Hand-over after the visit to a cucumber grower.

They can't find pickers. They want a self-propelled harvesting robot that runs on the pipe rails between the crop rows, picks the ripe cucumbers on both sides and lays them in a crate that it carries. We would build about 30 a year, each to order for one grower.

What it must fit:
- Pipe rails 25 to 34 mm across, at 556 mm centres in this house.
- The grower's stacking crate, 550 × 380 × 170 mm, with up to 20 kg of fruit.
- The aisle: at most 700 mm wide when travelling, and 1,700 mm high under the crop wires.
- The trolley that takes it from row to row: at most 1,250 mm long, and 70 kg with an empty crate.

What it must do:
- Pick fruit 20 to 30 mm across, with stalks up to 6 mm thick. Count on 0.5 kg at the picking end, for the fruit and whatever it drags along. The fruit's tops hang 500 to 1,100 mm above the pipes, up to 750 mm to either side of the aisle's middle.
- Travel at 0.2 m/s between picking places.
- Work ten hours on a charge. One person must be able to change the battery without tools.
- Report its counts by radio.

People work in the same aisles. If it meets somebody or something at either end, it must stop before anything rigid touches, even at full speed with a full crate. It needs an emergency stop, and a dead robot must still push by hand.

The house is humid, up to 35 °C, with dripping leaves.

This is a premium machine. Price matters, but less than a season without breakdowns.

We have a small workshop with lathe, mill, saw, welding and assembly benches. Outside suppliers cover castings, mouldings, sheet work, printed plastics, extrusions, grinding, coating, circuit boards and the usual catalogue drives.

The designer's answer:

**Reaching the fruit without holding up the arm**

The brief gives me a load of 0.5 kg, 750 mm from the aisle's middle, anywhere in a band 600 mm high. I compare two arms. A jointed arm with a lying shoulder axis needs no mast, but it holds its own weight all day. I estimate 2.5 kg for the upper link, 1.3 for the forearm and 0.7 for the hand. Outstretched, with the fruit, they make about 2.2 kg m, or 21 N m at the shoulder. If shoulder and elbow turn about upright axes and a mast does the lifting, the drives only accelerate the arm. I take the second.

The links are 390 and 305 mm. With 10 mm to the pitch axis and 146 mm to the stalk, the reach is 851 mm. The outstretched arm has an inertia of about 1.4 kg m², so a 7 N m actuator gives 5 rad/s² and reaches 90°/s in 0.3 s. Shoulder and elbow use the same sealed strain wave actuator, with its own crossed-roller bearing and a hollow shaft. The 21 N m now tilts that bearing and its six M4 screws on a 32 mm circle: 4 × 21 / (6 × 0.032) = 440 N a screw, which is easy. Both link beams are milled from 6061 plate, with the seats of both joints cut in one set-up so that the axes stay parallel.

The mast is a 20 × 60 slotted profile behind the cabinet, tied to it at three heights. A size 15 ball rail on its back carries two blocks 66 mm apart. With the arm straight out to the rear they see about 28 N m, or 420 N each as a couple. The stroke is 820 mm. A toothed belt lifts some 7 kg, 69 N. The servo gives 4.1 N m on a pulley of 22.3 mm radius, 184 N, and has a brake that closes without power. It lies under the deck, where its weight is low.

At the wrist, a small actuator and a 3:1 belt give 1.7 N m of yaw. Pitch has to hold weight: 0.7 kg at about 80 mm and the fruit at 146 mm make 1.3 N m, against 2 N m rated.

In the hand, a bellows cup draws the fruit in, two geared fingers, each with a V of two pads, hold it, and scissors cut above. Pulling the fruit off would save the scissors, but it loads the vine and tears the stalk. The cutting servo has 1 N m at stall. With half of that, a 7.5 mm crank working on the blade 25.2 mm from its pivot gives 0.5 × 25.2 / 7.5 = 1.7 N m, or 70 N on a stalk 24 mm out. The blades are hardened 420 steel, ground after hardening.

**Running on pipes**

The body is 284 mm wide and stands between the wheels. Each wheel is 62 mm wide, with a groove for the pipe between two flanges. It is printed in nylon powder as two halves; at 30 robots a year I don't want to pay for moulds. Hubs are keyed to the axles, and each hub's set screw stands in a dimple that fixes the gauge, so another house needs only other axles and bumper bars.

Each wheel hangs 148 mm outside its bearing. With the arm swung out, a front wheel carries an estimated 243 N. Where the axle thins to 15 mm that gives 243 × 136 = 33 N m on 331 mm³, or 100 MPa, reversed at every turn. The middle is therefore 20 mm thick through sprocket and bearings, and a radius of 6 mm leads into each end. The bearings are self-aligning, because a loaded axle slopes in them.

One driven axle has torque enough. The full robot weighs 785 N, and a rolling drag of 3 % is 24 N. The gearmotor's 15 N m at the axle, on a groove radius of 72.5 mm, gives 207 N. Its wheels' grip on wet pipes isn't shown; if they slip, the rear axle must be driven too. A knob in the cabinet's rear lets the brake off for pushing.

The frame is 20 mm slotted profile, sawn and drilled, with rounded corner posts and 2 mm sheet panels. A welded frame would be stiffer, but it needs a jig, and every special wish of a grower would mean new welds. Slots take a moved bracket.

**Stopping for people**

A bar at each end must work wherever it is hit. It reaches 315 mm to each side, as far as the wheels; a bar of 260 mm would miss whatever stands only in front of a wheel's outer 55 mm. If I fix it rigidly to two guided rods, a hit at its end, 312 mm out, jams it in 30 mm bushes: with a friction of 0.15, 2 × 0.15 × 312 / 30 = 3.1 times the push. So each rod slides alone, and the bar is pinned to an eye in one and a slot in the other. It swings up to 11.4°.

Each rod ends in a 30° cone that drives in the roller of a safety switch. The roller is touched after 0.5 mm, and its contacts are forced open at 2 mm of lift: 0.5 + 2 / tan 30° = 4 mm of a 36 mm stroke. A hit at the bar's end, 403 mm from the far rod, swings the bar about that rod, and the near one is 182 mm from it: there the robot runs on for 4 × 403 / 182 = 9 mm before the contacts are forced open. The moving robot holds ½ × 80 × 0.23² = 2.1 J, not counting the motor's rotor. The two springs push with 49 N at first and 119 N after 33 mm, which takes up 2.8 J. A hit straight in front of one rod works only that rod's spring, 1.4 J, so the brake must take the rest.

**Power, leads and building it**

The battery holds 24 V × 23.7 Ah = 569 Wh. It slides on guides onto a blind-mate plug behind the front hatch, and a drop-in keeper holds it. The computer, the safety controller and the drivers of lift and travel sit on one removable plate. Two contactors in series cut the motor supply. A filtered fan cools the cabinet, varnish for the board isn't in the model yet, and two antennas on the cap serve the router.

Power, camera lead and vacuum tube run through a drag chain beside the mast and then through both hollow joints. At the shoulder they lie loose between two clamps in a coil of 2.5 turns. That is about 0.8 m, so ±100° twists them by ±125° per metre. The elbow's second coil is about as long, so ±175° makes ±219° per metre, which the leads' makers must confirm.

Assembly starts with floor, rails, axles and travel drive. Cabinet frame and tray follow. The mast is built on the bench and lowered in. Then come electronics, bumpers, panels, wheels, cradle, and last the arm. The belt is tensioned by a screw reached through the mast's top.

**What holds and what doesn't**

- Rails: met. The groove's radius of 19 mm suits 25 to 34 mm pipe, at 556 mm.
- Crate and 20 kg: met. It stands on two bearers, a rear rail and two corner ledges. Even with all 213 N on the rear rail, 135 mm behind the bolts, the bearers see some 22 MPa; 6063-T6 yields at 170.
- Length: met, 1,110 mm over the bumpers.
- Width: met, 630 mm over the bumper bars and the screw heads of the rear wheels.
- Height: met, 1,503 mm above the pipes' tops, if these lie at most 197 mm over the floor; the grower must confirm that.
- Mass: met by estimate, 60 kg; to be weighed again with the larger battery, the bumpers' stronger springs and longer stroke, and the safety edges.
- Cutting height: met. With the hand level the blades stand 411 to 1,231 mm above the pipes. At the bottom of the lift the forearm hangs at 382 mm over the floor, below the crate's rear rim at 403, so the arm must rise before it swings in.
- Reach: met, 851 mm. The arm's 21 N m are far from tipping 588 N on a half gauge of 278 mm, 163 N m.
- Fruit and stalks: the sizes only just fit, with 6 to 7 mm free at the stalk, between the fixed edge and the guard over the blades. The printed guard's tolerance can use up what a 6 mm stalk leaves, so its notch must be widened. Grip and clean cutting are to be tested.
- Speed: met, 180°/s on 72.5 mm is 0.23 m/s.
- Ten hours: missed once the battery ages, and to be tested. 569 Wh at an estimated 57 W is just ten hours, with no reserve for an ageing battery. At 80 % of its capacity it lasts only if it starts with 57 × 10 / 0.8 = 713 Wh, about 30 Ah; that costs a good kilogram and a larger bay. The 57 W must be measured before I choose the battery, because this sum has no room for a wrong guess.
- Battery change without tools: met, the keeper and the 4.8 kg pack come out by hand.
- Emergency stop: only on the front, out of reach from the crate's end in a narrow aisle. A second button must be added there, in series.
- Radio: an LTE and WLAN router is fitted; its reception between the rows is to be tested.
- Pushing by hand: to be tested. The knob frees the brake, but the push must turn the motor through 100:1. If that is too stiff, the axle sprocket needs a clutch.
- Stopping on contact: missed in part. The bars reach as far out as the wheels, but something that overhangs them isn't felt, because their centres lie only 101 and 82 mm above the floor. Above them soft safety edges must lead the cabinet's front, with its handle and stop button, and both ends of the crate. No spring helps there, so the edges must yield by more than the brake alone needs to stop the full robot on wet pipes, which is still to be measured. The arm must be folded in before the robot moves, because no bar guards it. A coded safety sensor on the carriage, which sees only the folded forearm, must hold the travel drive off through the safety controller until then. Its place, a fourth lead in the drag chain and a socket on the controller, whose twelve are all taken, are still to be worked out. While the arm picks, nothing senses a person within its reach: its speed and force must be kept to what ISO/TS 15066 allows, or a scanner must stop it. For the rest I estimate a stop after 33 of the 36 mm when the bar is hit square. That is a thin margin, and it must be tested loaded, off centre and on wet pipes. Springs and stroke must grow until one rod alone stops the full robot, rotor included; the trolley leaves 1,250 − 1,110 = 140 mm for both ends. Inside, the far front rod can go only about 10 mm deeper before it meets the travel pinion, so rods or drive must move.
- Damp and 35 °C: to be tested, above all the fan's filter. First the cabinet's heat must be calculated, and the plain steel ball rail and blocks must give way to rustproof ones.
- Price: not costed.

The axle's fatigue margin, about 1.5 by estimate, is the other point that I want run on a rig before the first delivery. A season without breakdowns isn't proven either: the arm's leads, the lift belt and the scissors need a life run too.

**Not yet fit to meet a picker**

The model that follows has none of the changes I ask for. They hold up its release; only the battery may wait for a trial robot, but not for the first delivery.

design.py (build123d, millimetres) builds the pieces and their assembly, and ends with product, the parts list, where each made piece names the folder of its shop programs. Part 1 of 6:

FILE: design.py
"""Rail-running cucumber harvester: x along the rail from the cabinet's front, y across, z up."""
import functools
import math
from collections import defaultdict
from contextlib import contextmanager

from build123d import *


PX, NX, PY, NY, PZ, NZ = (Vector(v) for v in ((1, 0, 0), (-1, 0, 0), (0, 1, 0), (0, -1, 0), (0, 0, 1), (0, 0, -1)))
SIDES, ORIGIN = (-1, 1), [(0, 0, 0)]
CUT = Mode.SUBTRACT
CLEAR = {2: 2.4, 2.5: 2.9, 3: 3.4, 4: 4.5, 5: 5.5, 6: 6.6}  # ISO 273, medium
INSERT_LENGTH = {3: 4, 4: 6, 5: 8}
CLINCH_HOLE = {3: 4.2, 4: 5.4}
WASHER = {4: 0.8, 5: 1}  # ISO 7089, thickness
LEAD, TIGHT, SLIP = 0.5, 0.02, 0.03  # lead-in chamfers; interference of a pressed ring or pin; play of a sliding seat

# Frame: 20 series slotted profile, 6 mm slot
BAR = 20
SLOT = ((3.1, 0), (3.1, 1.8), (5.5, 1.8), (5.5, 3), (2.5, 6))  # half width, depth
CORE_HOLE, END_TAP, JOINT_BORE, JOINT_SEAT = 4.2, 16, 10, 6
SHEET, SEAM = 2, 0.3
EDGE_BREAK = 0.3  # on the cut edges of panels that lie open to the hand; left off the solids
LENGTH, HALF = 914, 140  # body over its end panels, 1110 over the bumpers; frame over its rails
POST, POST_ROUND = 40, 20
RAIL_Y, POST_Y = HALF - BAR / 2, HALF - POST + BAR / 2  # slots of the rails, and of the posts' front legs
POST_X = SHEET + POST - BAR / 2
POST_END = SHEET + POST
PANEL_Y = HALF + SHEET - POST_ROUND - SEAM
BASE_Z, DECK_Z, SPLIT_Z, POST_TOP = 35, 166, 350, 1035
LOW_Z, HIGH_Z = BASE_Z + BAR / 2, DECK_Z - BAR / 2  # centres of the bottom and top rails
BED_Z = BASE_Z + BAR
RAIL_LENGTH = LENGTH - 2 * POST_END
CROSS_LENGTH = 2 * (HALF - BAR)
MOTOR_CROSS_X, FOOT_CROSS_X = (52, 100), (215, 280)
CROSS_X = (*MOTOR_CROSS_X, *FOOT_CROSS_X, LENGTH - POST_END - BAR / 2)
FRONT_CROSS_Z = (168, 995)
TRAY_CROSS_Z, TIE_Z = 215, (420, 960, 1140)
CABINET, CAP_Z, KNEE_Z = 180, 1216, 1062
BACK_X = CABINET - SHEET
UPRIGHT_X, UPRIGHT_TOP = BACK_X - BAR / 2, CAP_Z - POST_ROUND
BRACKET, BRACKET_WALL, BRACKET_HOLE, SPLICE_HOLES = 28, 3, 18, (-32, -12, 12, 32)
FLOOR_SCREWS = [(x, s * RAIL_Y) for x in (90, 330, 570, 810) for s in SIDES]

# Panels
PANEL_ROWS = (360, 683, 1020)
FRONT_SCREWS = [(s * POST_Y, z) for s in SIDES for z in PANEL_ROWS]
END_SCREWS = [(s * POST_Y, z) for s in SIDES for z in (LOW_Z, HIGH_Z)]
UPPER_SIDE_SCREWS = [(x, z) for x in (POST_X, UPRIGHT_X) for z in PANEL_ROWS] + [(UPRIGHT_X, 1183)]
LOWER_SIDE_SCREWS = [(x, LOW_Z) for x in (POST_X, 200, 446, 690, LENGTH - POST_X)] + [(446, HIGH_Z), (LENGTH - POST_X, HIGH_Z), (POST_X, 340), (UPRIGHT_X, 340), (UPRIGHT_X, 244)]
REAR_SCREWS = [(s * RAIL_Y, z) for s in SIDES for z in (270, 720, 1170)]
RAMP_TOP, RAMP_END = 237, 380
RAMP_ANGLE = math.degrees(math.atan2(RAMP_TOP - DECK_Z - SHEET, RAMP_END - CABINET))
RAMP = Pos(CABINET, 0, RAMP_TOP) * Rot(0, RAMP_ANGLE, 0) * Pos(0, 0, -SHEET)  # underside of the sloping deck
RAMP_SCREWS, WEDGE_SCREWS = (100, 170), (225, 305)
DECK_SCREWS = [(396, s * RAIL_Y) for s in SIDES]
BOOT_END, BOOT_HALF, BOOT_TOP = 340, 42, 260
BOOT_SCREWS = [(135, s * 22) for s in SIDES]
CAP_SLOPE = 45
CAP_RUN = (CAP_Z - KNEE_Z) / math.tan(math.radians(CAP_SLOPE))
CAP_SCREW_Z, TRIM_SCREW_Z = 1046, (1018, 1180)
ANTENNA_X, ANTENNA_Y, ANTENNA_JACK, ANTENNA_STUB, ANTENNA_ROD = 140, 96, 9, 30, 195
HATCH_Z, HINGE_Z, HINGE_Y, HINGE_X = 175, 347, 58, -3
HINGE_HOLES = [(s * 9, 10) for s in SIDES]
LINTEL, LINTEL_X, LINTEL_HALF = 15, SHEET + BAR / 2, HALF - POST  # the bar behind the hinges' gap
HATCH_SEAL = (12, 4)  # front panel and hatch each lie 4 on it and squeeze it by 1.5
HANDLE_SPAN, HANDLE_RISE, HATCH_HANDLE_Z, CATCH_Z = 96, 34, 200, 240
SIDE_HANDLE_X = POST_X + HANDLE_SPAN / 2
CONTROL_Z, CONTROL_SIZE = 856, (162, 232)
CONTROL_SCREWS = [(a * 70, CONTROL_Z + b * 105) for a in SIDES for b in SIDES]
DISPLAY_Z, DISPLAY_SIZE, DISPLAY_BODY, SCREEN = 896, (112, 82), (96, 68), (90, 66)
DISPLAY_SCREWS = [(s * 52.5, 0) for s in SIDES]
STRIP_Z, STRIP_SIZE = 830, (138, 38)
STRIP_SCREWS = [(a * 65, b * 15) for a in SIDES for b in SIDES]
ROCKER_AT, KEYS = -55, (("Selector switch", -35), ("Push button", -14), ("Push button", 8), ("Blue lamp", 34), ("Amber lamp", 54))
STOP_Z, STOP_TRAVEL, STOP_GASKET = 781, 4, 1.5
FAN_AT, VENT_AT, FAN_PITCH, GROMMET_AT, GROMMET_HOLE = (-75, 1080), (-75, 290), 50, (103, 680), 28
FAN_DEPTH, FAN_HOLES = 25, [(a * FAN_PITCH / 2, b * FAN_PITCH / 2) for a in SIDES for b in SIDES]
FAN_SCREWS, VENT_SCREWS = ([(at[0] + x, at[1] + z) for x, z in FAN_HOLES] for at in (FAN_AT, VENT_AT))
RELEASE_AT, RELEASE_TRAVEL, RELEASE_STEM = (-110, 385), 10, 20  # the knob that lets the travel brake off

# Running gear
AXLE_X, AXLE_D, AXLE_HALF = (152, 740), 15, 301
AXLE_BODY, AXLE_BODY_PLAY, AXLE_BODY_HALF, AXLE_BLEND = 20, 0.04, 137, 6  # the thick middle, through sprocket and bearings; the radius into each end
WHEEL_R, GROOVE_R, WHEEL_HALF, GAUGE, TREAD_RIBS, GROOVE_RIBS, SPOKES = 90, 72.5, 31, 556, 72, 144, 8  # groove for pipe rails of 25 to 34
HUB_D, HUB_PCD, HUB_FLANGE, HUB_BOSS, HUB_SET, TIE_PCD, TIE_SEAT, LUG_SEAT = 30, 66, 8, 20, 14, 110, 14, 16
HUB_Y = GAUGE / 2 - WHEEL_HALF
KEYWAYS = {10: (3, 1.8, 1.4), 12: (4, 2.5, 1.8), 15: (5, 3, 2.3), 20: (6, 3.5, 2.8)}  # DIN 6885, by shaft: width, depth in the shaft and in the hub
KEY, _, HUB_KEYWAY, KEY_LENGTH = *KEYWAYS[AXLE_D], 20
AXLE_DIMPLE = (5.2, 2)  # the hubs' set screws stand in them and fix the gauge
PILLOW_HEIGHT, PILLOW_LENGTH, PILLOW_WIDTH, PILLOW_FOOT, PILLOW_BOLT = 28, 100, 20, 9, 40  # pillow block KP004
PILLOW_RING, PILLOW_SET = 28, -14.5  # over its inner ring; place of the ring's set screws
PILLOW_HOLE, FOOT_FLANGE = 10, (16, 4)  # a flanged bush centres the screw in each hole of its foot
RISER = WHEEL_R - PILLOW_HEIGHT - BED_Z
TRAVEL_AT, TRAVEL_Y, TRAVEL_LENGTH, TRAVEL_BOLT, TRAVEL_TEETH = (69, 102), 52, 125, 33, (12, 24)
TRAVEL_FEET = [(x, y) for x in MOTOR_CROSS_X for y in (88, 106)]
LINK_PITCH, LINK_ROLLER, LINK_PLATE, LINK_INSIDE, LINK_WIDTH = 9.525, 6.35, 8.2, 5.72, 13.5  # roller chain ISO 606 06B-1
SPROCKET_Y, SPROCKET_WIDTH, SPROCKET_TIP, SPROCKET_LENGTH, SPROCKET_SET = 64, 5.3, 2, 20, 14.5
TRAVEL_KEY_Y = SPROCKET_Y + SPROCKET_LENGTH / 2
BRAKE_LEVER, BRAKE_Z, BRAKE_EAR = 32, -TRAVEL_LENGTH - 5, 30  # the motor's release lever and the ear for its cable

# Bumpers: each bar is pinned to two sprung plungers that slide on their own, so that it swings when it is struck off centre
BUMPER_X, BUMPER_Y, BUMPER_Z, BUMPER_D, BUMPER_WALL, BUMPER_HALF = -85.5, 91, (101, 82), 25, 6, 312  # heights at the front and the rear; with its plugs a bar reaches as far out as the wheels
BUMPER_FLUTE = (5, 1.5)  # across, deep
BUMPER_TRAVEL = 36  # at full speed the switches are forced open after 4, and the robot stands after 33; the rear bar leads the crate by 39
BUMPER_SWING = math.degrees(math.asin(BUMPER_TRAVEL / (2 * BUMPER_Y)))  # with one plunger right in
BUMPER_OUT = SHEET - BUMPER_X  # from the posts to the bar's centre
MOUNT_PLATE, MOUNT_SCREW, CAP_SKIRT = 6, 23, 21  # the spring goes on inside the cap's skirt
SPRING_FITTED, SPRING_FREE, SPRING_D, SPRING_WIRE, SPRING_COILS = 60, 83, 30, 2, 6
CAP_FLOOR = MOUNT_PLATE + SPRING_FITTED
BUSH_D, BUSH_LENGTH, BUSH_FLANGE = 18, CAP_FLOOR - BUMPER_TRAVEL, (24, 1)
ROD_D, ROD_PLAY, ROD_ENDS = 16, 0.05, (-12, BUMPER_OUT + 3.5)  # 400 N on a bar's end bend a rod by 127 MPa
ROD_TONGUE, ROD_SHOULDER, BAR_SLOT = 6, 72.5, (32, 6.2)  # a rod's tongue, and the bar's slot for it
ROD_EYE, ROD_SLOT = 4.1, (-3.8, 0.6)  # the bar's far pin goes 3.6 inward at full swing
STOP_PIN, CAP_PIN, CAP_PIN_Z, BAR_PIN, BAR_PIN_END = (6, 24), (4, 24), 69.5, (4, 20), 8
ROD_CAM, CAM_ANGLE, CAM_LIFT = 5, 30, 3  # a rod's tail is a cone that drives the roller of its safety switch in; the shank then keeps it there
SWITCH_SIZE, SWITCH_HEAD, SWITCH_END = (30, 16), (-10, -20), -55  # the switch, wide and thick; its head and its far end, from the roller's centre
SWITCH_HOLES, SWITCH_SEAT = [(-27, s * 10) for s in SIDES], 4
ROLLER, ROLLER_STEM, ROLLER_TRAVEL = (10, 4), 8, 4.5
SWITCH_PLATE, SWITCH_PLATE_X, SWITCH_PLATE_SCREWS = (35, 6), (-45, -9), [(-15, s * 10) for s in SIDES]  # carries the switch on a mount's back
SWITCH_AT = Pos(CAM_LIFT - (ROD_D + ROLLER[0]) / 2, 0, -SWITCH_PLATE[1] - SWITCH_SIZE[1] / 2)

# Crate and cradle
CRATE_X, CRATE_SIZE, CRATE_Z, CRATE_TILT = 788, (380, 550, 170), 200, 5
CRADLE_X, CRADLE_HALF, CRADLE_REAR_HALF, CRADLE_Z = (592, 950), 283, 245, CRATE_Z - BAR / 2
CRADLE_AT = Pos(CRADLE_X[0], 0, CRADLE_Z) * Rot(0, -CRATE_TILT, 0) * Pos(-CRADLE_X[0], 0, -CRADLE_Z)  # tipped about its front rail
CRADLE_BOLTS, SADDLE_X, SADDLE_SCREWS, SADDLE_SEAT = (660, 815), (612, 858), (630, 845), 5
CORNER_WALL, CORNER_SIZE, CORNER_TOP, CORNER_SCREWS, CRATE_STOP_SCREW, CRATE_PLAY = 6, 94, 227, (205, 265), 45, 1
CRATE_FLANGE, CRATE_BAND, LEDGE = 13, 20, (60, 8)  # the crate's rim beyond its walls, its lowest rib; a corner's ledge under it

# Mast
MAST_X, MAST_BACK, MAST_HALF, MAST_TOP = 185, 270, 30, 1520
SPINE_BACK = MAST_X + BAR
FOOT, FOOT_SCREW_Y, TIE, TIE_SCREW_Y = 8, 40, MAST_X - CABINET, 48
SPINE_Z, SPINE_TOP = BED_Z + FOOT, MAST_TOP - 2
COVER, COVER_Z, HEAD_Z, HEAD_SCREW_Z, HEAD_TOP, HEAD_NOTCH = 1.5, 190, 1497, 1504, 8, (248, 258)
COVER_SCREWS_Z, COVER_POST_Z, COVER_SCREW_Y, HEAD_SIDE_X = (230, 800, 1380), 330, 11, 237
LIFT_DOWN, LIFT_UP = 140, 680
CARRIAGE_Z, CARRIAGE_HALF, BLOCK_AT, BLOCK_HOLES = 655, 65, 33, 13
GUIDE_Z, GUIDE_LENGTH, GUIDE_PITCH, GUIDE_HEIGHT = 445, 960, 60, 28  # size 15 ball rail
GUIDE_HOLES = [GUIDE_PITCH / 2 + k * GUIDE_PITCH for k in range(GUIDE_LENGTH // GUIDE_PITCH)]
CARRIAGE_HOLES = [(a * BLOCK_HOLES, b * BLOCK_AT + c * BLOCK_HOLES) for a in SIDES for b in SIDES for c in SIDES]
CORE_X, CORE, CORE_HALF, CORE_LIGHTENING, WING, CHEEK = SPINE_BACK + GUIDE_HEIGHT, 20, 17.5, 10, 5, 13
WING_X = CORE_X + CORE
CHEEK_Y, CHEEK_HOLES, CHEEK_DOWEL = 37, (-23, 35), 6
CLAMP_X, CLAMP, CLAMP_HALF, CLAMP_ROWS, CLAMP_HOLES = 221, 6, 50, (224.5, 249), (-35, -10, 10, 35)
LIFT_Z, LIFT_BELT, LIFT_TEETH, LIFT_MOTOR_X, LIFT_BOLT, LIFT_PILOT = 120, 2815, 28, 262, 17.5, 35
IDLER_Z = LIFT_Z + (LIFT_BELT - 5 * LIFT_TEETH) / 2  # it goes 10 down to take the belt, and 5 up to tension it
LIFT_ANGLE, LIFT_HALF = (40, 80), 40  # foot and upright of the angle that carries the lift motor
LIFT_FEET, LIFT_DOWELS = [(x, s * 33) for x in (230, 246) for s in SIDES], [(238, s * 20) for s in SIDES]
DOWEL_SLOT = (6, 4 + SLIP)  # this angle and the shoulder's each sit on one dowel with a hole, and on the other with a slot that points at it
LIFT_PULLEY_X, PULLEY_HUB, LIFT_BELT_X, BELT_WIDTH, BELT_BACK, BELT_TOOTH = 252.5, 7, 229, 15, 1.8, (3.2, 2.2)  # HTD 5M
IDLER_CLAMP, JACK_AT = 27, (215, 9)
STOP_BLOCK, BUFFER, BUFFER_AT, LIMIT_AT = 45, 11, (37, -7.5), (44, 9)
SENSOR_SCREW = 19  # from the sensing end of a limit or brake sensor
STOP_NOSE = 12  # the stop block is this thick where the idler comes down to it
CHAIN_Y, CHAIN_X, CHAIN_SECTION, CHAIN_ENDS, CHAIN_LOOP, CHAIN_PITCH = (48, 128), WING_X - 13, (26, 18), (520, 790), 885, 20
CHAIN_R = (CHAIN_Y[1] - CHAIN_Y[0]) / 2
CHAIN_SCREWS, ANCHOR_SCREWS, CABLE_PITCH = (-7, -17), (-36, 12), 7  # heights from each end

# Arm: heights from the plane of the shoulder bracket's and the forearm beam's top
SHOULDER_X, JOINT_Z, UPPER, FORE, FOLD = 335, 616, 390, 305, 175
ANGLE_X, ANGLE_LEG, PLATE, TONGUE_R = WING_X + WING + CHEEK, 100, 12, 32
ANGLE_SLOT_DEPTH = 7  # of the dowel slot in the shoulder bracket's back
# Shoulder and elbow: size 14 strain wave actuators, 70 across and 69 long, with their own crossed-roller bearing
ACTUATOR_D, ACTUATOR_PILOT, ACTUATOR_PCD, ACTUATOR_STEP, ACTUATOR_CAP, ACTUATOR_TOP, ACTUATOR_SOCKET = 70, 54, 62, 54, 62, 66, 60
JOINT_HUB, JOINT_BORE_D, JOINT_PCD, JOINT_RECESS = 44, 18, 32, 3
BEAM_Z, BEAM, BEAM_R, LAND, JUNCTION_X = 10, 20, 36, 10, (194, 40)
LAND_Z, BEAM_TOP = BEAM_Z + LAND, BEAM_Z + BEAM
ARM_CABLE, FORE_CABLE, SERVO_LEAD, CAMERA_LEAD, TUBE_D = 8, 5.5, 4, 4.5, 4
# Two clamps hold the three leads that pass the shoulder: one on the carriage, one behind the service coil in the upper link
LEAD_JAW, LEAD_CAP, LEAD_SCREW, LEAD_SQUEEZE, LEAD_FOOT = (40, 8, 10), 6, 15, 0.3, 4
CARRIAGE_GRIP, WING_SCREWS = (ANGLE_X + 22, CHAIN_Y[0], 506), (18, 42)
ARM_GRIP, ARM_GRIP_SCREWS = (136, -27, 64), [(x, 6 - BEAM_R) for x in (102, 170)]
WALL, UPPER_RIM, UPPER_HALF, UPPER_SPLIT = 2.5, 7, 40, 233  # the cover is in two lengths
UPPER_SCREWS, UPPER_SCREW_Z, RECESS = (60, 162, 261, 346), 23, 6.2
# x, half width, height of the side, width and rise of the ledge on it, half width of the top, height of the top
UPPER_ROWS = ((-42, 16, 92, 6, 0, 6, 102), (-17, 40, 92, 20, 0, 14, 105), (8, 40, 92, 20, 0, 14, 105), (20, 40, 95, 8, 4, 18, 106), (221, 40, 96, 11, 5, 18, 106),
              (243, 40, 77, 4.5, 2.5, 18, 92), (388, 40, 64, 4.5, 2.5, 18, 92), (432, 35, 60, 4.5, 2.5, 16, 91), (460, 28, 50, 4.5, 2.5, 19, 60), (468, 16, 48, 4, 2.5, 8, 56))
NOTCH_Z, NOTCH_SCREW, HIGH_SCREW, CREST_SCREW, NOSE_SCREW = UPPER_ROWS[1][2], (-6, 28), (-12, 71), (40, 29, 98), (451, 27.5, 30)
BRIDGE_X, BRIDGE_SCREW, BRIDGE_FOOT, CREST_SEAT, NOSE_LUG = (38, 48), (54, 30), 4, 95, 25
FORE_TOP, FORE_RIM, FORE_SPLIT, FORE_BEAM_R, WRIST_R, WRIST_BLEND = 5, -34, 30, 28, 42, 12
FORE_PLAN = ((-78, 16), (-70, 28), (-42, 35), (0, 40), (FORE_SPLIT, 38), (150, 35), (FORE, 35))  # x, half width
NOSE_SCREWS = [(-42, s * 12) for s in SIDES]
FORE_SCREWS = [(x, s * 22) for x in (52, 130, 235) for s in SIDES]
KEEL_Z, KEEL_CHIN, KEEL_HALF, KEEL_X, KEEL_END, BELLY = -94, -54, 22, (-8, 130), 215, 3.5
KEEL_STEP, KEEL_LEDGE, BELLY_WALL, BELLY_HOLE = (-43, -45), 1.5, 3, 42
BELLY_LEADS = [(a * 5.5, b * 5.5) for a in SIDES for b in SIDES]
KEEL_SCREWS, BELLY_SCREWS = [(-42, 0), (162, -23), (162, 23)], [(225, 0), (258, 0)]  # the front wells open under the belly, inside the leaning walls
WRIST_MOTOR_X, WRIST_PLATE_Z, WRIST_PLATE, WRIST_TEETH, WRIST_MOTOR_PCD = 85, -35, 3, (20, 60), 30
WRIST_POSTS, WRIST_POST = [(WRIST_MOTOR_X + a * 17, b * 22) for a in SIDES for b in SIDES], -PLATE - WRIST_PLATE_Z - WRIST_PLATE
WRIST_SOCKET, PITCH_SOCKET = (-17, 0, -33), (-30, 10, -14)
WRIST_BEARING = (17, 19.9, 20.4, 26, 5)  # 6803
WRIST_PULLEY_Z, WRIST_HUB, WRIST_FLANGE_Z, WRIST_FLANGE_D, HAND_PCD, WRIST_CAP = -30, 6, -42, 40, 30, 3
SHAFT_FLAT, DIMPLE = 0.5, (3.2, 2)  # seats of the wrist pulleys' set screws
PITCH_AT, PITCH_DOWN, SERVO_HALF, SERVO_SHEET, PITCH_HORN, HORN_PCD = (10, -66), 50, 22, 3, 3.5, 20
SERVO_SCREWS = [(-38, s * 9) for s in SIDES]

# Hand: x forward from the pitch axis, z toward the camera
FORK, HAND_END, HAND_HALF, HAND_Z = 38, 118, 26, (-19, 10)
HAND_GROOVE = ((72, 112), (-3, 1))  # along each side, in x and z
FORK_SCREWS = [(a * 14, b * 7) for a in SIDES for b in SIDES]
CUT_SERVO, GRIP_SERVO, HORN, HORN_HOLES = (92, 13, 10), (97, -11, -17), 3, 12
# name: long, wide, tall, nose, screw size, screws, height of the sockets
SERVOS = {"Hand servo": (34, 20, 23, 9, 2, [(-21, s * 7) for s in SIDES], -15), "Grip servo": (45, 25, 32, 12, 2.5, [(-28, s * 9) for s in SIDES], -12)}
FINGER_Z, FINGER, FINGER_TEETH, FINGER_MODULE, FINGER_SHUT = -29, 9, 22, 1, 8
PAD, PAD_AT, PAD_SIZE, JAW_ANGLE, JAW_GAP = 3, 47, (11, 14), 25, 30  # each jaw is a V of two pads; the gap lies between the roots
FINGER_PIVOT, FINGER_SEAT = (5, 18, 8, 2), 3.5  # the idle finger's pin and its head, across and long; how deep the horn's screws are sunk
PIVOT_ROOM = 0.3  # over that head
BLADE_X, BLADE_Z, BLADE, BLADE_REACH, BLADE_ROOT, BEVEL = 122, 17, 1.8, 34, 8, 30
BLADE_FIXED, BLADE_OPEN, BLADE_PIVOT = 6, 15, 2.5  # the edges' angles to either side; the pivot's shoulder stands on the fixed blade and leaves 0.7 for a wave washer
TANG_X, TANG_Y, TANG_EDGE, BLADE_DOWEL = (113.5, 120), 11, 4, (3, 16)  # two dowels in the fixed blade's tang take the cut, and two screws hold it down
BLADE_SCREWS, BLADE_DOWELS = ([(x, turn * s * TANG_Y) for x, s in zip(TANG_X, SIDES)] for turn in (1, -1))
BLADE_DOWEL_Z = BLADE_Z + BLADE - SEAM - BLADE_DOWEL[1]
CRANK, CRANK_R, CRANK_SWING = 3, 7.5, 150  # swings the blade 26.5 degrees
CRANK_ANGLE = math.degrees(math.atan2(-CUT_SERVO[1], BLADE_X - CUT_SERVO[0])) - CRANK_SWING / 2
CRANK_PIN = (CUT_SERVO[0] + CRANK_R * math.cos(math.radians(CRANK_ANGLE)), CUT_SERVO[1] + CRANK_R * math.sin(math.radians(CRANK_ANGLE)))
HAND_TOP, LID_X, LID_SCREWS, SHROUD_SCREWS = 26.5, 61, [(113.5, s * 20.5) for s in SIDES], [(128, s * 14.5) for s in SIDES]
CUP_SEAT, CUP_X, CUP_Z, CUP_SCREWS, STALK_X = -33.5, 100, -46, [(48, 0), (60, 0)], 146  # the stalk of a 28 fruit that lies on the cup
CAMERA_X, CAMERA_Z, CAMERA_HOLES, CAMERA_FEET = 42, 58, 22.5, [(53, s * 12) for s in SIDES]

# Inside the cabinet
TRAY_Z, TRAY_SCREW_Y, TRAY_TOP = FRONT_CROSS_Z[0] + BAR / 2, 104, 265
ENTRY_X, ENTRY_Y, ENTRY_SIZE, ENTRY_PITCH = 108, 110, (60, 18), 10.5  # where the cables pass down through the tray
ENTRY_HOLES = [(k - 2) * ENTRY_PITCH for k in range(5)]
SHELF_X, SHELF, SHELF_HALF, SHELF_Z = UPRIGHT_X - BAR / 2, 4, 95, (342, 970)
SHELF_SCREWS = [(s * 85, z) for s in SIDES for z in TIE_Z[:2]]
BATTERY_SIZE, BATTERY_X, BED_TOP = (140, 176, 140), SHELF_X - 2 * SHEET, TRAY_Z + SHEET
CHARGE_SOCKET, CHARGE_AT = 12, (-BATTERY_SIZE[0], -66, BATTERY_SIZE[2] - 32)
PLUG_Z, PLUG_NOSE, PLUG_NECK, PLUG_SCREW = 248, (24, 14), (28, 18), 19
PLUG_SCREWS = [(SHELF_X - SHEET, s * PLUG_SCREW, PLUG_Z) for s in SIDES]
RUNNER_Y, RUNNER_SIZE, RUNNER_SCREW = BATTERY_SIZE[1] / 2 + 0.5, (150, 10, 16), 30  # the battery's guides
RUNNER_X = BATTERY_X - RUNNER_SIZE[0] / 2
RUNNER_SCREWS = [(RUNNER_X + a * RUNNER_SCREW, s * (RUNNER_Y + RUNNER_SIZE[1] / 2)) for s in SIDES for a in SIDES]
KEEPER_X, KEEPER, KEEPER_SEAT, KEEPER_END = BATTERY_X - BATTERY_SIZE[0] - 0.7, 3, 4, 6
BOARD_Z, BOARD_SIZE, BOARD_POSTS, BOARD_LIFT = 705, (120, 80), [(a * 55, b * 35) for a in SIDES for b in SIDES], 7
# name: size (wide, high, deep), sockets, places on the plate; the narrow ones have their ears up and down
UNITS = {"Vision computer": ((130, 96, 58), 4, [(0, 900)]), "Router": ((64, 70, 28), 4, [(47, 795)]), "Converter": ((64, 60, 30), 6, [(-47, 795)]),
         "Lift driver": ((64, 66, 45), 5, [(47, 615)]), "Travel driver": ((64, 66, 35), 4, [(-47, 615)]),
         "Safety relay": ((44, 56, 70), 12, [(60, 540)]), "Branch fuses": ((50, 56, 32), 8, [(-10, 540)]), "Arm terminals": ((26, 56, 36), 5, [(-71, 540)]),
         "Contactor": ((40, 50, 45), 7, [(-8, 465), (58, 465)]), "Fuse holder": ((26, 50, 30), 6, [(-68, 465)]),
         "Vacuum pump": ((62, 42, 45), 2, [(48, 378)]), "Vacuum filter": ((20, 42, 22), 3, [(-10, 378)]), "Release valve": ((18, 42, 26), 3, [(-36, 378)]),
         "Pressure sensor": ((16, 30, 18), 2, [(-60, 378)]), "Precharge resistor": ((16, 30, 16), 2, [(-82, 378)]), "Precharge relay": ((18, 50, 45), 3, [(-80, BOARD_Z)]),
         "Junction block": ((32, 30, 14), 4, [])}
EAR, SOCKET, SOCKET_PITCH, SOCKET_DEPTH = 6, 9, 12, 3
# JST headers on the board, name: x, y, series; those of one series and pin count have the same pin-out, so a swapped lead does no harm
BOARD_PLUGS = {"supply": (-44, 32, "VH"), "keys": (-23, 32, "XH"), "display": (1, 32, "PH"), "fan": (15, 32, "XH"), "safety": (29, 32, "XH"), "upper limit": (43, 32, "XH"),
               "pressure": (-42, -32, "ZH"), "drive bus": (-29, -32, "PH"), "valve": (-17, -32, "XH"), "arm bus": (-4, -32, "PH"), "pump": (9, -32, "XH"), "lower limit": (36, -32, "XH")}
BOARD_USB = (52, 0)

# ---------------------------------------------------------------- features
def spot(at, way=PZ, x_dir=None):
    return Plane(at, x_dir=x_dir, z_dir=way).location


def ring_of(pcd, count, start=0):
    return [(pcd / 2 * math.cos(a), pcd / 2 * math.sin(a)) for a in (math.radians(start + k * 360 / count) for k in range(count))]


def on(z, points):
    return [(x, y, z) for x, y in points]


def block(x0, x1, y0, y1, z0, z1, mode=Mode.ADD):
    with Locations(((x0 + x1) / 2, (y0 + y1) / 2, (z0 + z1) / 2)):
        Box(abs(x1 - x0), abs(y1 - y0), abs(z1 - z0), mode=mode)


def bosses(d, points, way, length, mode=Mode.ADD):
    with Locations(*[spot(p, way) for p in points]):
        Cylinder(d / 2, length, align=(Align.CENTER, Align.CENTER, Align.MIN), mode=mode)


def holes(d, points, way, depth):
    bosses(d, points, way, depth, CUT)


def countersinks(size, points, way):
    """Seats for ISO 10642 heads."""
    head = 2.24 * size
    with Locations(*[spot(p, way) for p in points]):
        Cone(head / 2, 1, head / 2 - 1, align=(Align.CENTER, Align.CENTER, Align.MIN), mode=CUT)


def insert_holes(size, points, way):
    holes(size + 1, points, way, INSERT_LENGTH[size] + 1.5)


def outline(points):
    """A face through (x, y) corners; (x, y, r) rounds one."""
    flat = [p[:2] for p in points]
    clockwise = sum(a[0] * b[1] - b[0] * a[1] for a, b in zip(flat, flat[1:] + flat[:1])) < 0
    face = Face(Wire.make_polygon(flat[::-1] if clockwise else flat))
    for x, y, radius in (p for p in points if len(p) > 2 and p[2]):
        face = face.fillet_2d(radius, [min(face.vertices(), key=lambda v: math.hypot(v.X - x, v.Y - y))])
    return face


def pane(x0, x1, y0, y1, radius=0):
    return [(x0, y0, radius), (x1, y0, radius), (x1, y1, radius), (x0, y1, radius)]


def centred(size, radius=0, at=(0, 0)):
    return pane(at[0] - size[0] / 2, at[0] + size[0] / 2, at[1] - size[1] / 2, at[1] + size[1] / 2, radius)


def both_halves(points):
    """An outline that is symmetric about the x axis, from its upper half."""
    return [*points, *[(p[0], -p[1], *p[2:]) for p in reversed(points) if p[1]]]


def prism(points, start, end, plane=Plane.XY, mode=Mode.ADD):
    extrude(plane.offset(start) * outline(points), end - start, dir=plane.z_dir, mode=mode)


def turned(*points, mode=Mode.ADD):
    """Revolves (radius, z) corners about the z axis."""
    revolve(Plane.XZ * outline(points), Axis.Z, mode=mode)


def bush(bore, d, length, z=0, lead=0):
    r, inner, top = d / 2, bore / 2, z + length
    if lead:
        turned((inner + lead, z), (r - lead, z), (r, z + lead), (r, top - lead), (r - lead, top), (inner + lead, top), (inner, top - lead), (inner, z + lead))
    else:
        turned((inner, z), (r, z), (r, top), (inner, top))


def hexagon(flats, z0, z1, mode=Mode.ADD):
    prism(ring_of(flats / math.cos(math.pi / 6), 6), z0, z1, mode=mode)


def folded(path, thickness):
    """The section of a bent sheet that lies to the left of path, with an inside radius of one thickness."""
    ways = [(Vector(b) - Vector(a)).normalized() for a, b in zip(path, path[1:])]
    near, far = [], []
    for point, a, b in zip(path, ways[:1] + ways, ways + ways[-1:]):
        other = Vector(point) + PZ.cross(a + b) * (thickness / (1 + a.dot(b)))
        turn = a.cross(b).Z
        radii = (0, 0) if abs(turn) < 1e-6 else (2 * thickness, thickness) if turn > 0 else (thickness, 2 * thickness)
        near.append((*point, radii[0]))
        far.append((other.X, other.Y, radii[1]))
    return near + far[::-1]


def slots(d, travel, points, z0, z1):
    for x, y in points:
        with BuildSketch(Plane.XY.offset(z0)) as slot:
            with Locations((x, y)):
                SlotCenterToCenter(travel, d)
        extrude(slot.sketch, z1 - z0, mode=CUT)


def t_slot(x, y, angle):
    """The slot whose mouth lies at (x, y) and looks toward angle."""
    return Pos(x, y) * Rot(0, 0, angle) * outline(both_halves([(1, SLOT[0][0]), *[(-depth, half) for half, depth in SLOT[1:]]]))


def profile_section(cells=1):
    """20 x 20 slotted profile, or 20 x 60 with three cells along y."""
    centres = [(k - (cells - 1) / 2) * BAR for k in range(cells)]
    mouths = [(s * BAR / 2, y, 90 - 90 * s) for y in centres for s in SIDES] + [(0, s * cells * BAR / 2, 90 * s) for s in SIDES]
    with BuildSketch() as section:
        RectangleRounded(BAR, cells * BAR, 1)
        add([t_slot(*mouth) for mouth in mouths], mode=CUT)
        with Locations(*[(0, y) for y in centres]):
            Circle(CORE_HOLE / 2, mode=CUT)
        for y in centres[1:]:
            add(Pos(0, y - BAR / 2) * outline(both_halves([(-8.2, 2.6), (-6, 2.6), (-2.5, 6), (2.5, 6), (6, 2.6), (8.2, 2.6)])), mode=CUT)
    return section.sketch


def post_section():
    """Corner profile with a round that stands flush with the panels; the frame's corner is the origin."""
    mid, step, leg = POST - BAR / 2, POST_ROUND - SHEET, BAR / 2
    with BuildSketch() as section:
        add(outline([(0, step), (step, step), (step, 0), (POST, 0, 1), (POST, BAR, 1), (BAR, BAR), (BAR, POST, 1), (0, POST, 1)]))
        with BuildLine():
            Polyline((-SHEET, step), (step, step), (step, -SHEET))
            RadiusArc((step, -SHEET), (-SHEET, step), POST_ROUND)
        make_face()
        add([t_slot(*mouth) for mouth in ((mid, 0, -90), (POST, leg, 0), (mid, BAR, 90), (0, mid, 180), (leg, POST, 90), (BAR, mid, 0))], mode=CUT)
        add(outline([(1, 17, 1), (4, 8, 6), (8, 4, 6), (17, 1, 1), (20.5, 3), (24, 7, 1), (24, 13, 1), (13, 24, 1), (7, 24, 1), (3, 20.5)]), mode=CUT)
        with Locations((mid, leg), (leg, mid)):
            Circle(CORE_HOLE / 2, mode=CUT)
    return section.sketch


def joint_holes(points, way):
    """Counterbored cross holes for the screw that draws a tapped profile end against this one."""
    holes(CLEAR[5], points, way, BAR)
    holes(JOINT_BORE, points, way, JOINT_SEAT)


def end_taps(length, ends=SIDES, cores=((0, 0),)):
    for end in ends:
        holes(5, on(length if end > 0 else 0, cores), PZ * -end, END_TAP)


def sheet_holes(d, points, thickness=SHEET):
    holes(d, on(0, points), PZ, thickness)


# ---------------------------------------------------------------- frame
def make_bottom_rail():
    with BuildPart() as rail:
        extrude(profile_section(), RAIL_LENGTH)
        joint_holes([(BAR / 2, 0, x - POST_END) for x in CROSS_X], NX)
    return rail.part


def make_top_rail():
    with BuildPart() as rail:
        extrude(profile_section(), RAIL_LENGTH)
        joint_holes([(BAR / 2, 0, UPRIGHT_X - POST_END)], NX)
    return rail.part


def make_cross_member():
    with BuildPart() as member:
        extrude(profile_section(), CROSS_LENGTH)
        end_taps(CROSS_LENGTH)
    return member.part


def make_upright():
    with BuildPart() as upright:
        extrude(profile_section(), UPRIGHT_TOP - DECK_Z)
        joint_holes([(BAR / 2, 0, z - DECK_Z) for z in (TRAY_CROSS_Z, *TIE_Z)], NX)
        end_taps(UPRIGHT_TOP - DECK_Z, ends=(-1,))
    return upright.part


def corner_post(bottom, top):
    """Both legs are drilled, so that one post serves left and right."""
    with BuildPart() as post:
        extrude(post_section(), top - bottom)
        for z in (z - bottom for z in FRONT_CROSS_Z if bottom < z < top):
            joint_holes([(POST - BAR / 2, 0, z)], PY)
            joint_holes([(0, POST - BAR / 2, z)], PX)
    return post.part


def make_lower_post():
    return corner_post(BASE_Z, SPLIT_Z)


def make_upper_post():
    return corner_post(SPLIT_Z, POST_TOP)


def make_rear_post():
    return corner_post(BASE_Z, DECK_Z)


def make_splice():
    with BuildPart() as splice:
        prism(centred((84, 18), 2), 0, 3)
        sheet_holes(CLEAR[5], [(x, 0) for x in SPLICE_HOLES], 3)
    return splice.part


def make_floor_plate():
    with BuildPart() as floor:
        prism(pane(SHEET + 1, LENGTH - SHEET - 1, 1 - HALF, HALF - 1, 17), 0, SHEET)
        sheet_holes(CLEAR[4], FLOOR_SCREWS)
        sheet_holes(10, [(x, 0) for x in (550, 800)])  # drains
    return floor.part


# ---------------------------------------------------------------- panels, drawn as seen from outside
def make_front_panel():
    with BuildPart() as panel:
        prism(pane(-PANEL_Y, PANEL_Y, HINGE_Z - 2 + SEAM, POST_TOP - SEAM, 1), 0, SHEET)
        block(-POST_Y, POST_Y, HINGE_Z - 2, HINGE_Z + 2, 0, SHEET, CUT)  # room for the hinges, with a slit at each end
        for s in SIDES:
            prism(centred((4, 12), 1, (s * POST_Y, HINGE_Z)), 0, SHEET, mode=CUT)
        prism(centred((CONTROL_SIZE[0] - 24, CONTROL_SIZE[1] - 42), 5, (0, CONTROL_Z - 3)), 0, SHEET, mode=CUT)
        sheet_holes(CLEAR[4], FRONT_SCREWS)
        sheet_holes(CLINCH_HOLE[4], CONTROL_SCREWS)
        sheet_holes(CLINCH_HOLE[3], hinge_holes(1))
    return panel.part


def hinge_holes(up):
    return [(s * HINGE_Y + x, HINGE_Z + up * z) for s in SIDES for x, z in HINGE_HOLES]


def make_hatch():
    with BuildPart() as hatch:
        prism([(-PANEL_Y, HATCH_Z + SEAM, 1), (PANEL_Y, HATCH_Z + SEAM, 1), (PANEL_Y, HINGE_Z - 2, 5), (-PANEL_Y, HINGE_Z - 2, 5)], 0, SHEET)
        sheet_holes(CLINCH_HOLE[3], hinge_holes(-1))
        sheet_holes(CLINCH_HOLE[4], [(s * HANDLE_SPAN / 2, HATCH_HANDLE_Z) for s in SIDES])
    return hatch.part


LINTEL_SCREWS = [(0, s * (LINTEL_HALF - BRACKET_HOLE)) for s in SIDES]


def make_hatch_lintel():
    with BuildPart() as lintel:
        Box(LINTEL, 2 * LINTEL_HALF, BAR)
        holes(5, on(BAR / 2, LINTEL_SCREWS), NZ, 14)
    return lintel.part


def mount_outline(more, side=1, at=(0, 0)):
    """A bumper mount's plate about its rod, x toward the corner post."""
    corners = both_halves([(-20 - more, 21 + more, 6), (0, MOUNT_SCREW + 6 + more, 6), (29 + 10 * more, MOUNT_SCREW + 6 + more, 2)])
    return [(at[0] + side * x, at[1] + y, r) for x, y, r in corners]


def end_panel(top, bumper_z):
    with BuildPart() as panel:
        prism(pane(-PANEL_Y, PANEL_Y, BASE_Z, top, 1), 0, SHEET)
        for s in SIDES:  # notches for the bumper mounts
            prism(mount_outline(1, s, (s * BUMPER_Y, bumper_z)), 0, SHEET, mode=CUT)
        sheet_holes(CLEAR[4], END_SCREWS)
    return panel.part


def make_nose_panel():
    return end_panel(HATCH_Z - SEAM, BUMPER_Z[0])


def make_tail_panel():
    return end_panel(DECK_Z + SHEET, BUMPER_Z[1])

def make_lower_side():
    start, top = POST_ROUND + SEAM, DECK_Z + SHEET
    with BuildPart() as panel:
        prism([(start, BASE_Z), (LENGTH - start, BASE_Z), (LENGTH - start, top), (RAMP_END, top), (BACK_X, RAMP_TOP), (BACK_X, SPLIT_Z - SEAM), (start, SPLIT_Z - SEAM)], 0, SHEET)
        prism(pane(AXLE_X[0] - 18, AXLE_X[0] + 22, 0, WHEEL_R + 11, 8), 0, SHEET, mode=CUT)
        prism(pane(AXLE_X[1] - 11, AXLE_X[1] + 11, 0, WHEEL_R + 11, 8), 0, SHEET, mode=CUT)
        sheet_holes(CLEAR[4], LOWER_SIDE_SCREWS + [(SIDE_HANDLE_X + s * HANDLE_SPAN / 2, HIGH_Z) for s in SIDES])
    return panel.part


def make_upper_side():
    start = POST_ROUND + SEAM
    mitre = start * math.tan(math.radians(CAP_SLOPE / 2))
    with BuildPart() as panel:
        prism([(start, SPLIT_Z + SEAM), (BACK_X, SPLIT_Z + SEAM), (BACK_X, CAP_Z - start), (CAP_RUN + mitre, CAP_Z - start), (start, KNEE_Z - mitre)], 0, SHEET)
        sheet_holes(CLEAR[4], UPPER_SIDE_SCREWS)
    return panel.part


def make_rear_panel():
    top, round_ = CAP_Z - SHEET - SEAM, POST_ROUND - SHEET
    with BuildPart() as panel:
        prism([(-HALF, TRAY_CROSS_Z), (HALF, TRAY_CROSS_Z), (HALF, top, round_), (-HALF, top, round_)], 0, SHEET)
        sheet_holes(CLEAR[4], REAR_SCREWS + FAN_SCREWS + VENT_SCREWS + [(RAIL_Y, CHAIN_ENDS[1] + z) for z in ANCHOR_SCREWS])
        sheet_holes(CLEAR[5], [(s * TIE_SCREW_Y, z) for s in SIDES for z in TIE_Z])
        sheet_holes(54, [FAN_AT, VENT_AT])
        sheet_holes(GROMMET_HOLE, [GROMMET_AT])
        sheet_holes(12.2, [RELEASE_AT])
    return panel.part


def make_deck():
    round_ = POST_ROUND - SHEET
    with BuildPart() as deck:
        prism(both_halves([(RAMP_END + SEAM, HALF - SEAM), (LENGTH - SHEET - SEAM, HALF - SEAM, round_)]), 0, SHEET)
        sheet_holes(CLEAR[4], DECK_SCREWS)
        sheet_holes(CLEAR[5], [(x, s * RAIL_Y) for x in SADDLE_SCREWS for s in SIDES])
    return deck.part


def make_sloping_deck():
    run = math.cos(math.radians(RAMP_ANGLE))
    with BuildPart() as deck:
        prism(pane(1, (RAMP_END - CABINET) / run - 0.5, SEAM - HALF, HALF - SEAM, 1), 0, SHEET)
        prism(pane(-10, (MAST_BACK + 3 - CABINET) / run, -MAST_HALF - 2, MAST_HALF + 2, 2), 0, SHEET, mode=CUT)
        sheet_holes(CLEAR[4], [(x, s * RAIL_Y) for x in RAMP_SCREWS for s in SIDES] + BOOT_SCREWS)
    return deck.part


def ramp_point(x, y, z=0):
    return (RAMP * Pos(x, y, z)).position


RAMP_UP = ramp_point(0, 0, 1) - ramp_point(0, 0)


def make_deck_wedge():
    high, low = ramp_point(2, 0), ramp_point(RAMP_SCREWS[1] + 12, 0)
    with BuildPart() as wedge:
        prism([(high.X, DECK_Z), (low.X, DECK_Z), (low.X, low.Z), (high.X, high.Z)], -9, 9, Plane.XZ)
        prism([(190, DECK_Z + 8, 3), (214, DECK_Z + 8, 3), (214, DECK_Z + 48, 3), (190, DECK_Z + 56, 3)], -9, 9, Plane.XZ, CUT)
        prism([(236, DECK_Z + 8, 3), (262, DECK_Z + 8, 3), (262, DECK_Z + 31, 3), (236, DECK_Z + 40, 3)], -9, 9, Plane.XZ, CUT)
        holes(CLEAR[4], [(x, 0, DECK_Z) for x in WEDGE_SCREWS], PZ, 4)
        holes(9, [(x, 0, DECK_Z + 4) for x in WEDGE_SCREWS], PZ, 70)
        insert_holes(4, [ramp_point(x, 0) for x in RAMP_SCREWS], -RAMP_UP)
    return wedge.part


def make_mast_boot():
    front = CABINET + 1
    with BuildPart() as boot:
        prism(both_halves([(front, BOOT_HALF), (BOOT_END, BOOT_HALF, 18)]), DECK_Z, BOOT_TOP)
        fillet(boot.faces().sort_by(Axis.Z)[-1].edges().group_by(Axis.X)[1:][0] + boot.faces().sort_by(Axis.Z)[-1].edges().filter_by_position(Axis.X, MAST_BACK, BOOT_END), 6)
        prism(both_halves([(front + 3, BOOT_HALF - 3), (BOOT_END - 3, BOOT_HALF - 3, 15)]), DECK_Z, BOOT_TOP - 5, mode=CUT)
        for x, y in BOOT_SCREWS:
            seat = ramp_point(x, y, SHEET)
            bosses(14, [(seat.X + 1, y, DECK_Z)], PZ, BOOT_TOP - DECK_Z - 4)
        block(front, MAST_BACK + 1, -MAST_HALF - 1, MAST_HALF + 1, DECK_Z, BOOT_TOP, CUT)
        split(bisect_by=Plane(RAMP).offset(SHEET))
        insert_holes(4, [ramp_point(x, y, SHEET) for x, y in BOOT_SCREWS], RAMP_UP)
    return boot.part


CAP_PATH = [(CABINET, CAP_Z), (CAP_RUN, CAP_Z), (0, KNEE_Z), (0, POST_TOP + SEAM)]
CAP_OUT = Vector(-math.sin(math.radians(CAP_SLOPE)), 0, math.cos(math.radians(CAP_SLOPE)))
ANTENNAS = [Vector(ANTENNA_X, s * ANTENNA_Y, KNEE_Z + ANTENNA_X * math.tan(math.radians(CAP_SLOPE))) for s in SIDES]


def make_cap_panel():
    with BuildPart() as cap:
        prism(folded(CAP_PATH, SHEET), -PANEL_Y, PANEL_Y, Plane.XZ)
        holes(CLEAR[4], [(0, s * POST_Y, CAP_SCREW_Z) for s in SIDES], PX, SHEET)
        holes(CLEAR[4], [(UPRIGHT_X, s * POST_Y, CAP_Z) for s in SIDES], NZ, SHEET)
        holes(6.5, ANTENNAS, -CAP_OUT, SHEET)  # SMA bulkhead
    return cap.part


def cap_trim(side):
    """The round of the post carried on over the cap, with ledges for the panels; their seams are sealed with silicone."""
    outer, edge = HALF + SHEET, HALF + SHEET - POST_ROUND
    section = [(0, edge), (0, outer, POST_ROUND - 0.1), (POST_ROUND, outer), (POST_ROUND, HALF), (POST_ROUND + 5, HALF), (POST_ROUND + 5, HALF - 6),
               (9, HALF - 20), (9, POST_Y - 7), (SHEET + SEAM, POST_Y - 7), (SHEET + SEAM, edge)]
    corners = [Vector(x, 0, z) for x, z in ((0, POST_TOP), (0, KNEE_Z), (CAP_RUN, CAP_Z), (BACK_X, CAP_Z))]
    ways = [(b - a).normalized() for a, b in zip(corners, corners[1:])]
    joints = [ways[0], ways[0] + ways[1], ways[1] + ways[2], ways[2]]
    with BuildPart() as trim:
        for k, way in enumerate(ways):
            start = Plane(corners[k] - way * 20, x_dir=PY.cross(way), z_dir=way)
            length = Solid.extrude(start * outline(section), way * ((corners[k + 1] - corners[k]).length + 40))
            add(length.split(Plane(corners[k], z_dir=joints[k])).split(Plane(corners[k + 1], z_dir=-joints[k + 1])))
        block(SHEET, 14, POST_Y - 7, edge - SEAM, POST_TOP, CAP_SCREW_Z + 7)
        block(12, POST_END + 6, edge - 1, HALF - 1, POST_TOP, POST_TOP + 10)  # foot and tongue on the post
        block(POST_END, POST_END + 6, edge - 1, HALF - 1, TRIM_SCREW_Z[0] - 9, POST_TOP)
        block(UPRIGHT_X - 8, BACK_X, POST_Y - 7, HALF - 8, UPRIGHT_TOP, CAP_Z - SHEET)  # head and tongue on the upright
        block(UPRIGHT_X - 8, BACK_X, HALF - BAR - 6, HALF - BAR, TRIM_SCREW_Z[1] - 9, UPRIGHT_TOP)
        block(UPRIGHT_X - BAR / 2 - SEAM, BACK_X, HALF - BAR, HALF, UPRIGHT_TOP - 30, UPRIGHT_TOP, CUT)
        holes(CLEAR[4], [(POST_END, RAIL_Y, TRIM_SCREW_Z[0])], PX, 6)
        holes(CLEAR[4], [(UPRIGHT_X, HALF - BAR, TRIM_SCREW_Z[1])], NY, 6)
        insert_holes(4, [(SHEET, POST_Y, CAP_SCREW_Z)], PX)
        insert_holes(4, [(UPRIGHT_X, POST_Y, CAP_Z - SHEET)], NZ)
        if side < 0:
            mirror(about=Plane.XZ, mode=Mode.REPLACE)
    return trim.part


def make_near_trim():
    return cap_trim(-1)


def make_far_trim():
    return cap_trim(1)


def make_control_plate():
    with BuildPart() as plate:
        prism(centred(CONTROL_SIZE, 4, (0, CONTROL_Z)), 0, SHEET)
        prism(centred((DISPLAY_BODY[0] + 0.6, DISPLAY_BODY[1] + 0.6), 0, (0, DISPLAY_Z)), 0, SHEET, mode=CUT)
        prism(centred((126, 24), 3, (0, STRIP_Z)), 0, SHEET, mode=CUT)
        sheet_holes(22.3, [(0, STOP_Z)])  # IEC 60947-5-1
        sheet_holes(CLEAR[4], CONTROL_SCREWS)
        sheet_holes(CLEAR[3], [(x, DISPLAY_Z + z) for x, z in DISPLAY_SCREWS])
        sheet_holes(CLEAR[2.5], [(x, STRIP_Z + z) for x, z in STRIP_SCREWS])
    return plate.part


def make_switch_strip():
    with BuildPart() as strip:
        prism(centred(STRIP_SIZE, 2), 0, SHEET)
        prism(centred((12.9, 19.2), 0, (ROCKER_AT, 0)), 0, SHEET, mode=CUT)
        sheet_holes(12.2, [(x, 0) for _, x in KEYS])
        sheet_holes(CLEAR[2.5], STRIP_SCREWS)
    return strip.part


def make_battery_tray():
    half = HALF - BAR - 1
    with BuildPart() as tray:
        prism(folded([(SHEET + BAR + 2, TRAY_Z), (SHELF_X, TRAY_Z), (SHELF_X, TRAY_TOP)], SHEET), -half, half, Plane.XZ)
        prism(pane(SHEET + 1, POST_X, POST - HALF + 1, HALF - POST - 1, 2), TRAY_Z, BED_TOP)  # sill and wings shut the drives off from the hatch
        prism(pane(POST_END + 4, SHELF_X - 8, 1 - HALF, HALF - 1, 2), TRAY_Z, BED_TOP)
        holes(CLEAR[4], [(POST_X, s * TRAY_SCREW_Y, TRAY_Z) for s in SIDES], PZ, SHEET)
        holes(CLEAR[4], [(SHELF_X, s * TRAY_SCREW_Y, TRAY_CROSS_Z) for s in SIDES], NX, SHEET)
        holes(CLEAR[3], on(TRAY_Z, RUNNER_SCREWS), PZ, SHEET)
        holes(CLEAR[3], PLUG_SCREWS, PX, SHEET)
        countersinks(3, PLUG_SCREWS, PX)  # no head stands toward the battery
        prism(centred([size + 0.4 for size in PLUG_NECK], 2, (0, PLUG_Z)), SHELF_X - SHEET, SHELF_X, Plane.YZ, CUT)
        for s in SIDES:
            prism(centred(ENTRY_SIZE, 5, (ENTRY_X, s * ENTRY_Y)), TRAY_Z, BED_TOP, mode=CUT)
    return tray.part


def make_battery_guide():
    """The battery slides along y = 0; both ends are alike, so that one guide serves left and right."""
    long, wide, high = RUNNER_SIZE
    with BuildPart() as guide:
        prism([(-long / 2, wide), (-long / 2, 3), (5 - long / 2, 0), (long / 2 - 5, 0), (long / 2, 3), (long / 2, wide)], 0, high)
        for end in SIDES:  # slots for the keeper
            near = RUNNER_X - KEEPER_X
            block(end * (near - 0.3), end * (near + KEEPER + 0.3), 0, KEEPER_END + 0.5, KEEPER_SEAT, high, CUT)
        insert_holes(3, [(end * RUNNER_SCREW, wide / 2, 0) for end in SIDES], PZ)
    return guide.part


def make_battery_keeper():
    half = RUNNER_Y + KEEPER_END
    with BuildPart() as keeper:  # dropped into the guides, it holds the battery on its plug
        prism([(-half, 0, 2), (half, 0, 2), (half, 18, 2), (36, 18, 6), (22, 50, 8), (-22, 50, 8), (-36, 18, 6), (-half, 18, 2)], 0, KEEPER)
        sheet_holes(24, [(0, 30)], KEEPER)  # for a finger
    return keeper.part


def unit_ears(name):
    wide, high, _ = UNITS[name][0]
    return [(0, s * (high / 2 + EAR)) if wide <= 20 else (s * (wide / 2 + EAR), 0) for s in SIDES]


def unit_sockets(name):
    (wide, high, _), count, _ = UNITS[name]
    row = min(count, wide // SOCKET_PITCH)
    return [((k % row - (row - 1) / 2) * SOCKET_PITCH, 9 - high / 2 + k // row * SOCKET_PITCH) for k in range(count)]


UNIT_PLACES = [(name, x, z) for name, (_, _, places) in UNITS.items() for x, z in places]
UNIT_SCREWS = [(x + a, z + b) for name, x, z in UNIT_PLACES for a, b in unit_ears(name)]


def make_electronics_plate():
    with BuildPart() as plate:
        prism(pane(-SHELF_HALF, SHELF_HALF, *SHELF_Z, 5), 0, SHELF)
        sheet_holes(CLEAR[4], SHELF_SCREWS, SHELF)
        sheet_holes(4, UNIT_SCREWS, SHELF)
        sheet_holes(CLINCH_HOLE[3], [(x, BOARD_Z + z) for x, z in BOARD_POSTS], SHELF)
    return plate.part


def make_io_board():
    with BuildPart() as board:
        prism(centred(BOARD_SIZE), 0, 1.6)
        sheet_holes(3.2, BOARD_POSTS, 1.6)
    return board.part


# ---------------------------------------------------------------- running gear
AXLE_END_R, AXLE_BODY_R = (AXLE_D - SLIP) / 2, (AXLE_BODY - AXLE_BODY_PLAY) / 2  # f7
AXLE_ROOT = AXLE_BODY_HALF + math.sqrt(AXLE_BLEND ** 2 - (AXLE_BLEND + AXLE_END_R - AXLE_BODY_R) ** 2)  # where a blend runs out on its end
